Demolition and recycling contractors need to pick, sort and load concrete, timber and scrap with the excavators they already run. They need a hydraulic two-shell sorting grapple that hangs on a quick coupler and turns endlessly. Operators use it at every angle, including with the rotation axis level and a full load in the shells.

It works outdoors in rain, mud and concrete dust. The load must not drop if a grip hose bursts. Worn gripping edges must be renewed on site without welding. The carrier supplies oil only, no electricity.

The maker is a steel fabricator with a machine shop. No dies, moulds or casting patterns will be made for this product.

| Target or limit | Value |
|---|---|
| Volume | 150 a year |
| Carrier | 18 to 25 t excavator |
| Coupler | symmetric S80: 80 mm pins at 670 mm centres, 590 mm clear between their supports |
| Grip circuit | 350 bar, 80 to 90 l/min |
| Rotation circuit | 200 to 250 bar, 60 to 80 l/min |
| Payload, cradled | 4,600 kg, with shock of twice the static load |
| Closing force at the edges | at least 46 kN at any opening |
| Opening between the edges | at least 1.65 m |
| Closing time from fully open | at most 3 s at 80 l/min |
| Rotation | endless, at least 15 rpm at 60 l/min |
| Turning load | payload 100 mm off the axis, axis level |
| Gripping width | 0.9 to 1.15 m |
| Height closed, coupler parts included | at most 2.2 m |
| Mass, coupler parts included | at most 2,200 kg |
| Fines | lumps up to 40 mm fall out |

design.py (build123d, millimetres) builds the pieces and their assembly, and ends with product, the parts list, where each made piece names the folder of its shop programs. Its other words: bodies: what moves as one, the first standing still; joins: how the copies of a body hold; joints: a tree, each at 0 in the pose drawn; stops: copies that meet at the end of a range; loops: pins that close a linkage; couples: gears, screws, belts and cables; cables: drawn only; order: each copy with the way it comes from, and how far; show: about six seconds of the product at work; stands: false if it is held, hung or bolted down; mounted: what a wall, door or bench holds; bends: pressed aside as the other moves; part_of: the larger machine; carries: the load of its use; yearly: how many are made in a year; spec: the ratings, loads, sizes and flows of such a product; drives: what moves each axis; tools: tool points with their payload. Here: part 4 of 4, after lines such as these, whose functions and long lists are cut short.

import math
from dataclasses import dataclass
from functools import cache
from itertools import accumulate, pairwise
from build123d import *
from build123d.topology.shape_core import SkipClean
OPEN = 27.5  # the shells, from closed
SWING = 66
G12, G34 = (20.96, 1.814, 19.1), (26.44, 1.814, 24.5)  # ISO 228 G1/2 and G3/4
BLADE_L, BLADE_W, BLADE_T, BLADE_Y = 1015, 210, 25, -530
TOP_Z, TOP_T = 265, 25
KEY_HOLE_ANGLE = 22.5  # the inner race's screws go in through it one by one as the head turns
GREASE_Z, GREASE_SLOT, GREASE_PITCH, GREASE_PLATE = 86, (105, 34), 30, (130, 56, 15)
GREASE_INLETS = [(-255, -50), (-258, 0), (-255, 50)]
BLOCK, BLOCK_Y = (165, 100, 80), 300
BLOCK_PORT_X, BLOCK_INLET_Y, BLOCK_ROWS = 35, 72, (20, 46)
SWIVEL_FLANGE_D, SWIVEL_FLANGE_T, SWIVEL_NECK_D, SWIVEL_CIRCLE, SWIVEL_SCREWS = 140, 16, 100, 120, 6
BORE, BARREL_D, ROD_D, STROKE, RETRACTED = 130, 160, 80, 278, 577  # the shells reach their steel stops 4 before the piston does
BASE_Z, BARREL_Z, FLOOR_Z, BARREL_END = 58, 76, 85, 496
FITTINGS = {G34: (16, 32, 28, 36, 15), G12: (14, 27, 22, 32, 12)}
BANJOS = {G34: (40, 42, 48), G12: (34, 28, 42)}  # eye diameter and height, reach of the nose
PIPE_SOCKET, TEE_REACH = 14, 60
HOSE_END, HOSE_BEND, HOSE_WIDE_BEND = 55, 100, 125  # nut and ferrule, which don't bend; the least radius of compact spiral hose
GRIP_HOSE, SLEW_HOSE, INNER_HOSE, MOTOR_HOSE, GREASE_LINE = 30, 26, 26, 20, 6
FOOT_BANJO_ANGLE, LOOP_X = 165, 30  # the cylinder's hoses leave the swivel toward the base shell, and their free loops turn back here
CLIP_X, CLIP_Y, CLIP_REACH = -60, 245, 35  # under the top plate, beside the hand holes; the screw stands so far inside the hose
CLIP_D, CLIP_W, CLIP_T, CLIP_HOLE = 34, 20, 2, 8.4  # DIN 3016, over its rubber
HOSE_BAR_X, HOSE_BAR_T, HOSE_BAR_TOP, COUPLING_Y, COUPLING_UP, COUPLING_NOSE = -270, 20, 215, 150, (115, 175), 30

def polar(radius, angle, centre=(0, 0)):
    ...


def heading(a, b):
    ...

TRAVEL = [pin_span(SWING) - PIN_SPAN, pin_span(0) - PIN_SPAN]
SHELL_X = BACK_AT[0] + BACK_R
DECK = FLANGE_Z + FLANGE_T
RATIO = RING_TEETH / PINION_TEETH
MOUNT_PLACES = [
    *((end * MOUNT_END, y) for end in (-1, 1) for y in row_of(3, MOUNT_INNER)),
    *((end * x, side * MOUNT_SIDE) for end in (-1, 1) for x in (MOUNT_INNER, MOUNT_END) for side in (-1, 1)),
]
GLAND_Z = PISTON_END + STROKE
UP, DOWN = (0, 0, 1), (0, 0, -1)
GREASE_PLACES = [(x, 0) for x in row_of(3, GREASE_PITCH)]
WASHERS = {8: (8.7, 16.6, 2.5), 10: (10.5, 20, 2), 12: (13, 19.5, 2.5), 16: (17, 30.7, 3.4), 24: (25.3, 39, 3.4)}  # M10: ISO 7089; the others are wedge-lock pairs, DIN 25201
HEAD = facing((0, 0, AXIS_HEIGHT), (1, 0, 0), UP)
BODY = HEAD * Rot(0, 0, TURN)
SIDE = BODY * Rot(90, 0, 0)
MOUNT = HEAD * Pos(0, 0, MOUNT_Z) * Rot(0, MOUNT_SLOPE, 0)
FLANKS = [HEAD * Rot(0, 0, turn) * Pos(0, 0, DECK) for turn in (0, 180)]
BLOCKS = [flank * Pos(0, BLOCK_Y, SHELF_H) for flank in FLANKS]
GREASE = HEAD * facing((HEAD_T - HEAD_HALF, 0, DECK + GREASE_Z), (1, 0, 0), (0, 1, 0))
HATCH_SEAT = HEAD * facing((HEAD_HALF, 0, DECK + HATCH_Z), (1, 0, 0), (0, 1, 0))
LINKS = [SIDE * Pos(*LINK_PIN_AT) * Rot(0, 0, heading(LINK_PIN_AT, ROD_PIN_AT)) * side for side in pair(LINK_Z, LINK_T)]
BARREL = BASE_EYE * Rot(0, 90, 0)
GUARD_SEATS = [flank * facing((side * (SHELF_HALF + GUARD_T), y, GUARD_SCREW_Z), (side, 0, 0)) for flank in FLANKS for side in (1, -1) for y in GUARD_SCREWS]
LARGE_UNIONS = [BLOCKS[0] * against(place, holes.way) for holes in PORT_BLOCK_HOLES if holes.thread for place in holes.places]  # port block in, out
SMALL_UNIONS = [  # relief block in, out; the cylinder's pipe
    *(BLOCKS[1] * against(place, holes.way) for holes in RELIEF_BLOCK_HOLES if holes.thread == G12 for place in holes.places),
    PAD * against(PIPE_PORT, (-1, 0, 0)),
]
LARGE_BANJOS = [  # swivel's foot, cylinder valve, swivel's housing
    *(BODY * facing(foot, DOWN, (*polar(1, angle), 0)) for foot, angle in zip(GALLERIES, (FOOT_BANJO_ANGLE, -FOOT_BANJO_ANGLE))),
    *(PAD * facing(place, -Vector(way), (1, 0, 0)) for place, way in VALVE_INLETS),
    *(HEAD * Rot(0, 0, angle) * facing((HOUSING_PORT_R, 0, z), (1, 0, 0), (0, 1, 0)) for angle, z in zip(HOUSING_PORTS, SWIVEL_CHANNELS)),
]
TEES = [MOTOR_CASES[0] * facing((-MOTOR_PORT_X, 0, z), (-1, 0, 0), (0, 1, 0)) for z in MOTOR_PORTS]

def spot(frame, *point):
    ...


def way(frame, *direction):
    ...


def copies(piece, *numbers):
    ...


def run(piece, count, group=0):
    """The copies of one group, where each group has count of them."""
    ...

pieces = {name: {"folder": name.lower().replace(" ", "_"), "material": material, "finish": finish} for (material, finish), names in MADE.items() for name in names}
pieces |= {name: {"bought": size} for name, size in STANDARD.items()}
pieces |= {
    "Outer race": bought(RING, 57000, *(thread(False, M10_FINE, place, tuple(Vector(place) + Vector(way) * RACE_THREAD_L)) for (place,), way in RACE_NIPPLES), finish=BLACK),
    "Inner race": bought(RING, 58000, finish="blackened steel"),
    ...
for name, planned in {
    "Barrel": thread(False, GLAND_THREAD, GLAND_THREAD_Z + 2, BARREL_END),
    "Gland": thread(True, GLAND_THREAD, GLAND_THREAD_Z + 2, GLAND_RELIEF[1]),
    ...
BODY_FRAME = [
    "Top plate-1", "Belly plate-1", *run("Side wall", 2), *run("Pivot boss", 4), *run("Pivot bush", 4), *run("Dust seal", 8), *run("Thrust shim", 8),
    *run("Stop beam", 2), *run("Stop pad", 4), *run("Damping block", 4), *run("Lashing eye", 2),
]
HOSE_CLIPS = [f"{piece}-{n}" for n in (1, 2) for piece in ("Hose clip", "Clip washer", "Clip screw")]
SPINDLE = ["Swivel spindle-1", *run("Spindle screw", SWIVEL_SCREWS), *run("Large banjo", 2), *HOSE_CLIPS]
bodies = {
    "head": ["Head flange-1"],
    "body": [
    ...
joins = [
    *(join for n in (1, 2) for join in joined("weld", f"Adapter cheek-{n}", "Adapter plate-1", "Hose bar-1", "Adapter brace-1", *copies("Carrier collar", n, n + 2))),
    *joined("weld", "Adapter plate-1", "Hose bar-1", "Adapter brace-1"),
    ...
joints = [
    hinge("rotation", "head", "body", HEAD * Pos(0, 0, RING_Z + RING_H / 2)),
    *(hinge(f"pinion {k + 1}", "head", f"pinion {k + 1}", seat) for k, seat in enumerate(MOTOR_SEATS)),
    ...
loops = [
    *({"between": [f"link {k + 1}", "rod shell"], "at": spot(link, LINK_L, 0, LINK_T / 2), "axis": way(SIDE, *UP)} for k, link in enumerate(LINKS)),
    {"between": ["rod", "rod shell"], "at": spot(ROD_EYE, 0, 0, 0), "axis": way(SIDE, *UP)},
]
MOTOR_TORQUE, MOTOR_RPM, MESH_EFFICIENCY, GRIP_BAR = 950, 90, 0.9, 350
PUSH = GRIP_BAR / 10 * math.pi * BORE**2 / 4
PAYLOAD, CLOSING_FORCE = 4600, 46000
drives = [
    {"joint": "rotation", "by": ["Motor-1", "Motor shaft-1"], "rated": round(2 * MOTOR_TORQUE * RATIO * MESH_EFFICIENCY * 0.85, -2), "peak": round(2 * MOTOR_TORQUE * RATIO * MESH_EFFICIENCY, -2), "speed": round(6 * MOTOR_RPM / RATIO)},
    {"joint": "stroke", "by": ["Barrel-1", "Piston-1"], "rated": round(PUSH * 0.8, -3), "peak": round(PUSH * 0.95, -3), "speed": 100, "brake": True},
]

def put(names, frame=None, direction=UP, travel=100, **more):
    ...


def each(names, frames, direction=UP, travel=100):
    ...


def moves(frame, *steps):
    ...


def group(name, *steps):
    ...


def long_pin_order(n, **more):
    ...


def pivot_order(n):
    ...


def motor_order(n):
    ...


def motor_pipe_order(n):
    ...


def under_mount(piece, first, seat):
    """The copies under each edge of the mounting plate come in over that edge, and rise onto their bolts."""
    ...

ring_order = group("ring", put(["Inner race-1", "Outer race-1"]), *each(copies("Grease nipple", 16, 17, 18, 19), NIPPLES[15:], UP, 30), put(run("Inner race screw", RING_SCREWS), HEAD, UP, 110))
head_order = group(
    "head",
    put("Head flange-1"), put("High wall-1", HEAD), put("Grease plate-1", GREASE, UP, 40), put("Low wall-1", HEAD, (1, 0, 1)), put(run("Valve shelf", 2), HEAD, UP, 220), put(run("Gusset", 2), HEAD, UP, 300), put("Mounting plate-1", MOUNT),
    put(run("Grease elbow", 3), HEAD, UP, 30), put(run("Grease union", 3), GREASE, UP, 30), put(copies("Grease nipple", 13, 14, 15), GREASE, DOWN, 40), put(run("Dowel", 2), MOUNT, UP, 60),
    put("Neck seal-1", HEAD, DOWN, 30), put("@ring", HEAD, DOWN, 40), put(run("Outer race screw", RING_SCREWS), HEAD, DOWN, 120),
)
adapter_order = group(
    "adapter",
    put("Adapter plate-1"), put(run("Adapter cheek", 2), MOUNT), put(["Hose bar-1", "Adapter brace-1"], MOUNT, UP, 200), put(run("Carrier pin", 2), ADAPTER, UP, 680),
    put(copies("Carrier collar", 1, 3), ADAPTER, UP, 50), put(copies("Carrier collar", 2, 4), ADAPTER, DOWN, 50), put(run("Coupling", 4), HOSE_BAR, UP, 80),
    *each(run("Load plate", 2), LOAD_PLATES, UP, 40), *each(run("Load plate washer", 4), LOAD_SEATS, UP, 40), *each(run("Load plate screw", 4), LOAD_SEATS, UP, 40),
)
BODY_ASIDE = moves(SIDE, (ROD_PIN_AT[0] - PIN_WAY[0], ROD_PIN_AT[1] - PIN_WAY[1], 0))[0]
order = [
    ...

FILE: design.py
    *(group(f"link {k + 1}", put(f"Link-{k + 1}"), put(run("Eye bush", 2, k), SIDE, UP, 60)) for k in (0, 1)),
    group("linkage", put("@shell 1"), put("@cylinder", BARREL, UP, 200), put("@link 1", LINKS[0], (1, 0, 0), 200), put("@link 2", LINKS[1], (1, 0, 0), 200), *long_pin_order(0), *long_pin_order(1)),
    put("@body"),
    put("Swivel spindle-1", BODY, UP, 60),
    put(run("Spindle screw", SWIVEL_SCREWS), BODY, UP, 260),
    *(put(names, path=moves(BODY, (0, 0, -100), (500, 0, 0))) for names in (run("Large banjo", 2), *HOSE_CLIPS)),
    put("@linkage", path=moves(SIDE, (0, -8, 0), (-900, 0, 0))),  # hung a little low, so that the valve's upper banjo passes under the stop beam
    put("@shell 2", SIDE, (1, 0, 0), 300),
    *long_pin_order(2, aside={name: BODY_ASIDE for name in BODY_FRAME + SPINDLE}),
    *(step for n in range(1, 5) for step in pivot_order(n)),
    ring_order,
    head_order,
    put("@head", HEAD, UP, 280),
    put("Key hole plug-1", path=moves(HEAD, (0, 0, 40), (*polar(-40, KEY_HOLE_ANGLE), 0), (0, 0, 260))),
    put("Swivel fork-1", HEAD, UP, 350),
    put(run("Fork screw", 2), HEAD, UP, 300),
    group(
        "swivel housing",
        put("Swivel housing-1"), put("Swivel seal-1", HEAD, DOWN, 50), put("Swivel seal-2", HEAD, UP, 80), put("Swivel seal-3", HEAD, UP, 50), *each(run("Large banjo", 2, 2), LARGE_BANJOS[4:], UP, 40),
    ),
    put("@swivel housing", BODY, UP, 300),
    put("Swivel cap-1", BODY, UP, 200),
    put(run("Cap screw", 2), BODY, UP, 200),
    *(step for n in (1, 2) for step in motor_order(n)),
    *(step for n in (1, 2) for step in motor_pipe_order(n)),
    group("port block", put("Port block-1"), put(run("Large union", 2), BLOCKS[0], UP, 40), put(run("Large union", 2, 1), BLOCKS[0], (0, -1, 0), 40)),
    group(
        "relief block",
        put("Relief block-1"), put(run("Small union", 2), BLOCKS[1], UP, 40), put(run("Small union", 2, 1), BLOCKS[1], (0, -1, 0), 40),
        put("Relief cartridge-1", BLOCKS[1], (1, 0, 0), 90), put("Relief cartridge-2", BLOCKS[1], (-1, 0, 0), 90),
    ),
    *each(["@port block", "@relief block"], BLOCKS, (0, 1, 0), 180),
    put(run("Block screw", 4), HEAD, UP, 150),
    put("Hatch-1", HATCH_SEAT, UP, 100),
    *(put(run(piece, 4), HATCH_SEAT, UP, 100) for piece in ("Hatch washer", "Hatch screw")),
    *(put(f"{piece}-{n}", SIDE, side, 10) for piece in ("Body panel", "Body cover") for n, side in ((1, UP), (2, DOWN))),
    *(put(copies(piece, n, n + 2, n + 4, n + 6), SIDE, side, 60) for piece in ("Cover washer", "Cover screw") for n, side in ((1, UP), (2, DOWN))),
    adapter_order,
    put("@adapter", MOUNT, UP, 60),
    *(put(run(piece, len(MOUNT_PLACES)), MOUNT, UP, 450) for piece in ("Adapter washer", "Adapter bolt")),
    *under_mount("Adapter washer", len(MOUNT_PLACES) + 1, 0),
    *under_mount("Adapter nut", 1, WASHERS[24][2]),
    *each(run("Guard", 2), FLANKS, (0, 1, 0), 160),
    *each(run("Guard washer", 8), GUARD_SEATS, UP, 20),
    *each(run("Guard screw", 8), GUARD_SEATS, UP, 40),
]


def through(body, frame, point, direction):
    return [body, spot(frame, *point), way(frame, *direction)]


def leaving(body, fitting, thread, sense=1):
    """A hose's end on a union; sense -1 where it arrives."""
    return through(body, fitting, (0, 0, FITTINGS[thread][3]), (0, 0, sense))


def leaving_banjo(body, fitting, thread, sense=1):
    return through(body, fitting, (BANJOS[thread][2], 0, BANJOS[thread][1] / 2), (sense, 0, 0))


def hose(d, *points):
    return {"d": d, "finish": "black rubber", "through": list(points)}


def carrier_hose(d, side, row, fitting, thread):
    """From a coupling, round the adapter's cheek and down through the notch to a block."""
    up, outside = COUPLING_UP[row], BLOCK_Y + BLOCK_INLET_Y
    turn, radius = -400, (outside - COUPLING_Y) / 2
    return hose(
        d,
        through("head", MOUNT, (HOSE_BAR_X - COUPLING_NOSE, side * COUPLING_Y, up), (-1, 0, 0)),
        through("head", MOUNT, (turn, side * COUPLING_Y, up), (-1, 0, 0)),
        through("head", MOUNT, (turn - radius, side * (COUPLING_Y + radius), up), (0, side, 0)),
        through("head", MOUNT, (turn, side * outside, up), (1, 0, 0)),
        through("head", MOUNT, (-205, side * outside, up), (1, 0, 0)),
        leaving("head", fitting, thread, -1),
    )


def head_hose(d, start, end, radii, slope=1):
    """A loop in the head's free half: straight for HOSE_END at each fitting, and two level bends between. A left bend's radius is positive; it changes height over the share slope of its run."""
    (a, a_way), (b, b_way) = ((Vector(spot(HEAD.inverse(), *tip)), heading((0, 0), way(HEAD.inverse(), *along))) for _, tip, along in (start, end))
    centres = [polar(radius, angle + 90, polar(lead, angle, tuple(tip))) for tip, angle, lead, radius in zip((a, b), (a_way, b_way), (HOSE_END, -HOSE_END), radii)]
    between = heading(*centres) - math.degrees(math.asin((radii[1] - radii[0]) / math.dist(*centres)))
    plan = []
    for centre, radius, first, last in zip(centres, radii, (a_way, between), (between, b_way)):
        sweep = (last - first) % 360 if radius > 0 else -((first - last) % 360)
        steps = math.ceil(abs(sweep) / 60)
        plan += [(polar(radius, angle - 90, centre), angle) for angle in (first + sweep * k / steps for k in range(steps + 1))]
    runs = [0, *accumulate(math.dist(p, q) for (p, _), (q, _) in pairwise(plan))]
    rise, shares = (b.Z - a.Z) / 2, [math.pi * min(along / runs[-1] / slope, 1) for along in runs]
    points = [through("head", HEAD, (*place, a.Z + rise * (1 - math.cos(share))), (*polar(1, angle), rise * math.sin(share) * math.pi / runs[-1] / slope)) for (place, angle), share in zip(plan, shares)]
    return hose(d, start, *points, end)


def cylinder_hose(k, side):
    """From the swivel's foot round to its clip, and from there in one flat loop to the valve."""
    foot, valve, (_, height, nose) = LARGE_BANJOS[k], LARGE_BANJOS[2 + k], BANJOS[G34]
    ferrule = (nose + HOSE_END, 0, height / 2)
    near, far = Vector(LOOP_X, side * CLIP_Y, TOP_Z - CLIP_D / 2), Vector(LOOP_X, *spot(BODY.inverse() * valve, *ferrule)[1:])
    bend_x = polar(HOSE_BEND, FOOT_BANJO_ANGLE - 90, spot(BODY.inverse() * foot, *ferrule))[0]
    return hose(
        INNER_HOSE,
        leaving_banjo("body", foot, G34),
        through("body", foot, ferrule, (1, 0, 0)),
        through("body", BODY, (bend_x - HOSE_BEND, side * (CLIP_Y - HOSE_BEND), near.Z), (0, side, 0)),
        through("body", BODY, (bend_x, near.Y, near.Z), (1, 0, 0)),
        through("body", BODY, near, (1, 0, 0)),
        through("body", BODY, (near + far) / 2 + ((far - near).length / 2, 0, 0), far - near),
        through("barrel", BODY, far, (-1, 0, 0)),
        through("barrel", valve, ferrule, (-1, 0, 0)),
        leaving_banjo("barrel", valve, G34, -1),
    )


# Supply, from the carrier; there are no electrics, and centring its valves or its lockout lever stops all motion:
#   grip, 350 bar, 90 l/min: couplings 1 and 2, port block, swivel, counterbalance valves, cylinder
#   rotation, 200 to 250 bar, 60 to 80 l/min: couplings 3 and 4, relief block (210 bar, each line to the other), both motors in parallel
#   grease: three nipples in the high wall, to the ring's teeth; four in the outer race, straight into its ball track
cables = [
    *(carrier_hose(GRIP_HOSE, 1, row, LARGE_UNIONS[row], G34) for row in (0, 1)),
    *(carrier_hose(SLEW_HOSE, -1, row, SMALL_UNIONS[1 - row], G12) for row in (0, 1)),
    head_hose(INNER_HOSE, leaving("head", LARGE_UNIONS[3], G34), leaving_banjo("head", LARGE_BANJOS[4], G34, -1), (HOSE_BEND, -HOSE_WIDE_BEND), slope=0.45),
    head_hose(INNER_HOSE, leaving("head", LARGE_UNIONS[2], G34), leaving_banjo("head", LARGE_BANJOS[5], G34, -1), (HOSE_BEND, -HOSE_BEND)),
    *(head_hose(MOTOR_HOSE, leaving("head", SMALL_UNIONS[2 + k], G12), through("head", tee, (0, 0, TEE_REACH), DOWN), (-HOSE_BEND, HOSE_BEND)) for k, tee in enumerate(TEES)),
    *(cylinder_hose(k, side) for k, side in enumerate((1, -1))),  # their free loops roll along the body as the shells move
    *(
        hose(GREASE_LINE, through("head", GREASE, (x, 0, GREASE_PLATE[2] + 16), UP), through("head", HEAD, (-205, (x + inlet[1]) / 2, DECK + GREASE_Z / 2 + 5), DOWN), through("head", HEAD, (inlet[0] + 18, inlet[1], DECK + 10), (-1, 0, 0)))
        for (x, _), inlet in zip(GREASE_PLACES, GREASE_INLETS)
    ),
]


def mouth(fitting, thread):
    return spot(fitting, 0, 0, FITTINGS[thread][3] / 3)


def banjo_mouth(fitting, thread):
    return spot(fitting, BANJOS[thread][2] / 2, 0, BANJOS[thread][1] / 2)


def oil(bar, start, end):
    return {"of": "hydraulic oil", "bar": bar, "in": start, "out": end, "bore": 8}


# Between the hoses: into both ends of the cylinder, through the port block, and through the swivel
flows = [
    oil(GRIP_BAR, banjo_mouth(LARGE_BANJOS[2], G34), spot(BARREL, 0, 0, FLOOR_Z + 10)),
    oil(GRIP_BAR, banjo_mouth(LARGE_BANJOS[3], G34), spot(BARREL, -(BORE + ROD_D) / 4, 0, GLAND_Z - 10)),
    *(oil(GRIP_BAR, mouth(LARGE_UNIONS[k], G34), mouth(LARGE_UNIONS[2 + k], G34)) for k in (0, 1)),
    *(oil(GRIP_BAR, banjo_mouth(LARGE_BANJOS[4 + k], G34), banjo_mouth(LARGE_BANJOS[k], G34)) for k in (0, 1)),
]

product = {
    "name": "Excavator sorting grapple",
    "yearly": 150,
    "part_of": "excavator",
    "stands": False,
    "mounted": run("Carrier pin", 2),
    "pieces": pieces,
    "bodies": bodies,
    "joins": joins,
    "joints": joints,
    "loops": loops,
    "couples": [{"follows": f"pinion {n}", "drive": "rotation", "ratio": RATIO, "between": [f"Pinion-{n}", "Inner race-1"]} for n in (1, 2)],
    "stops": [
        *({"joint": joint, "at": at, "between": run("Blade", 2)} for joint, at in (("grip", -OPEN), ("stroke", TRAVEL[1]))),
        *({"joint": joint, "at": at, "between": ["Stop bar-1", "Stop pad-1"]} for joint, at in (("grip", SWING - OPEN), ("stroke", TRAVEL[0]))),
    ],
    "bends": [[block, f"Stop bar-{k + 1}"] for k in (0, 1) for block in run("Damping block", 2, k)],
    "drives": drives,
    "tools": [{"on": "Belly plate-1", "at": spot(BODY, 0, 0, -550), "payload_kg": PAYLOAD}],  # the load's centre, which stays on the axis; both blades carry it
    "carries": [{"on": run("Blade", 2), "newtons": round(PAYLOAD * 9.81)}],
    "cables": cables,
    "order": order,
    "show": [
        {"move": {"grip": SWING - OPEN - 0.5, "rotation": 90}, "seconds": 1.6},
        {"move": {"grip": 0.5 - OPEN, "rotation": 90}, "seconds": 2.7},
        {"move": {"grip": 0.5 - OPEN, "rotation": -90}, "seconds": 1.8},
        {"move": {"grip": 0, "rotation": 0}, "seconds": 1.2},
    ],
    "spec": {
        "grams": 1_620_000 + 335_000,
        "flows": flows,
        "loads": [{"in": name, "bar": GRIP_BAR} for name in ("Barrel-1", "Swivel housing-1")],
        "work": [{"drive": "stroke", "by": "fluid", "out": "grip", "travel": SWING, "newtons": round(CLOSING_FORCE * math.hypot(SHELL_X, BLADE_Y - BLADE_W / 2), -5), "rated": round(PUSH, -3)}],
    },
}
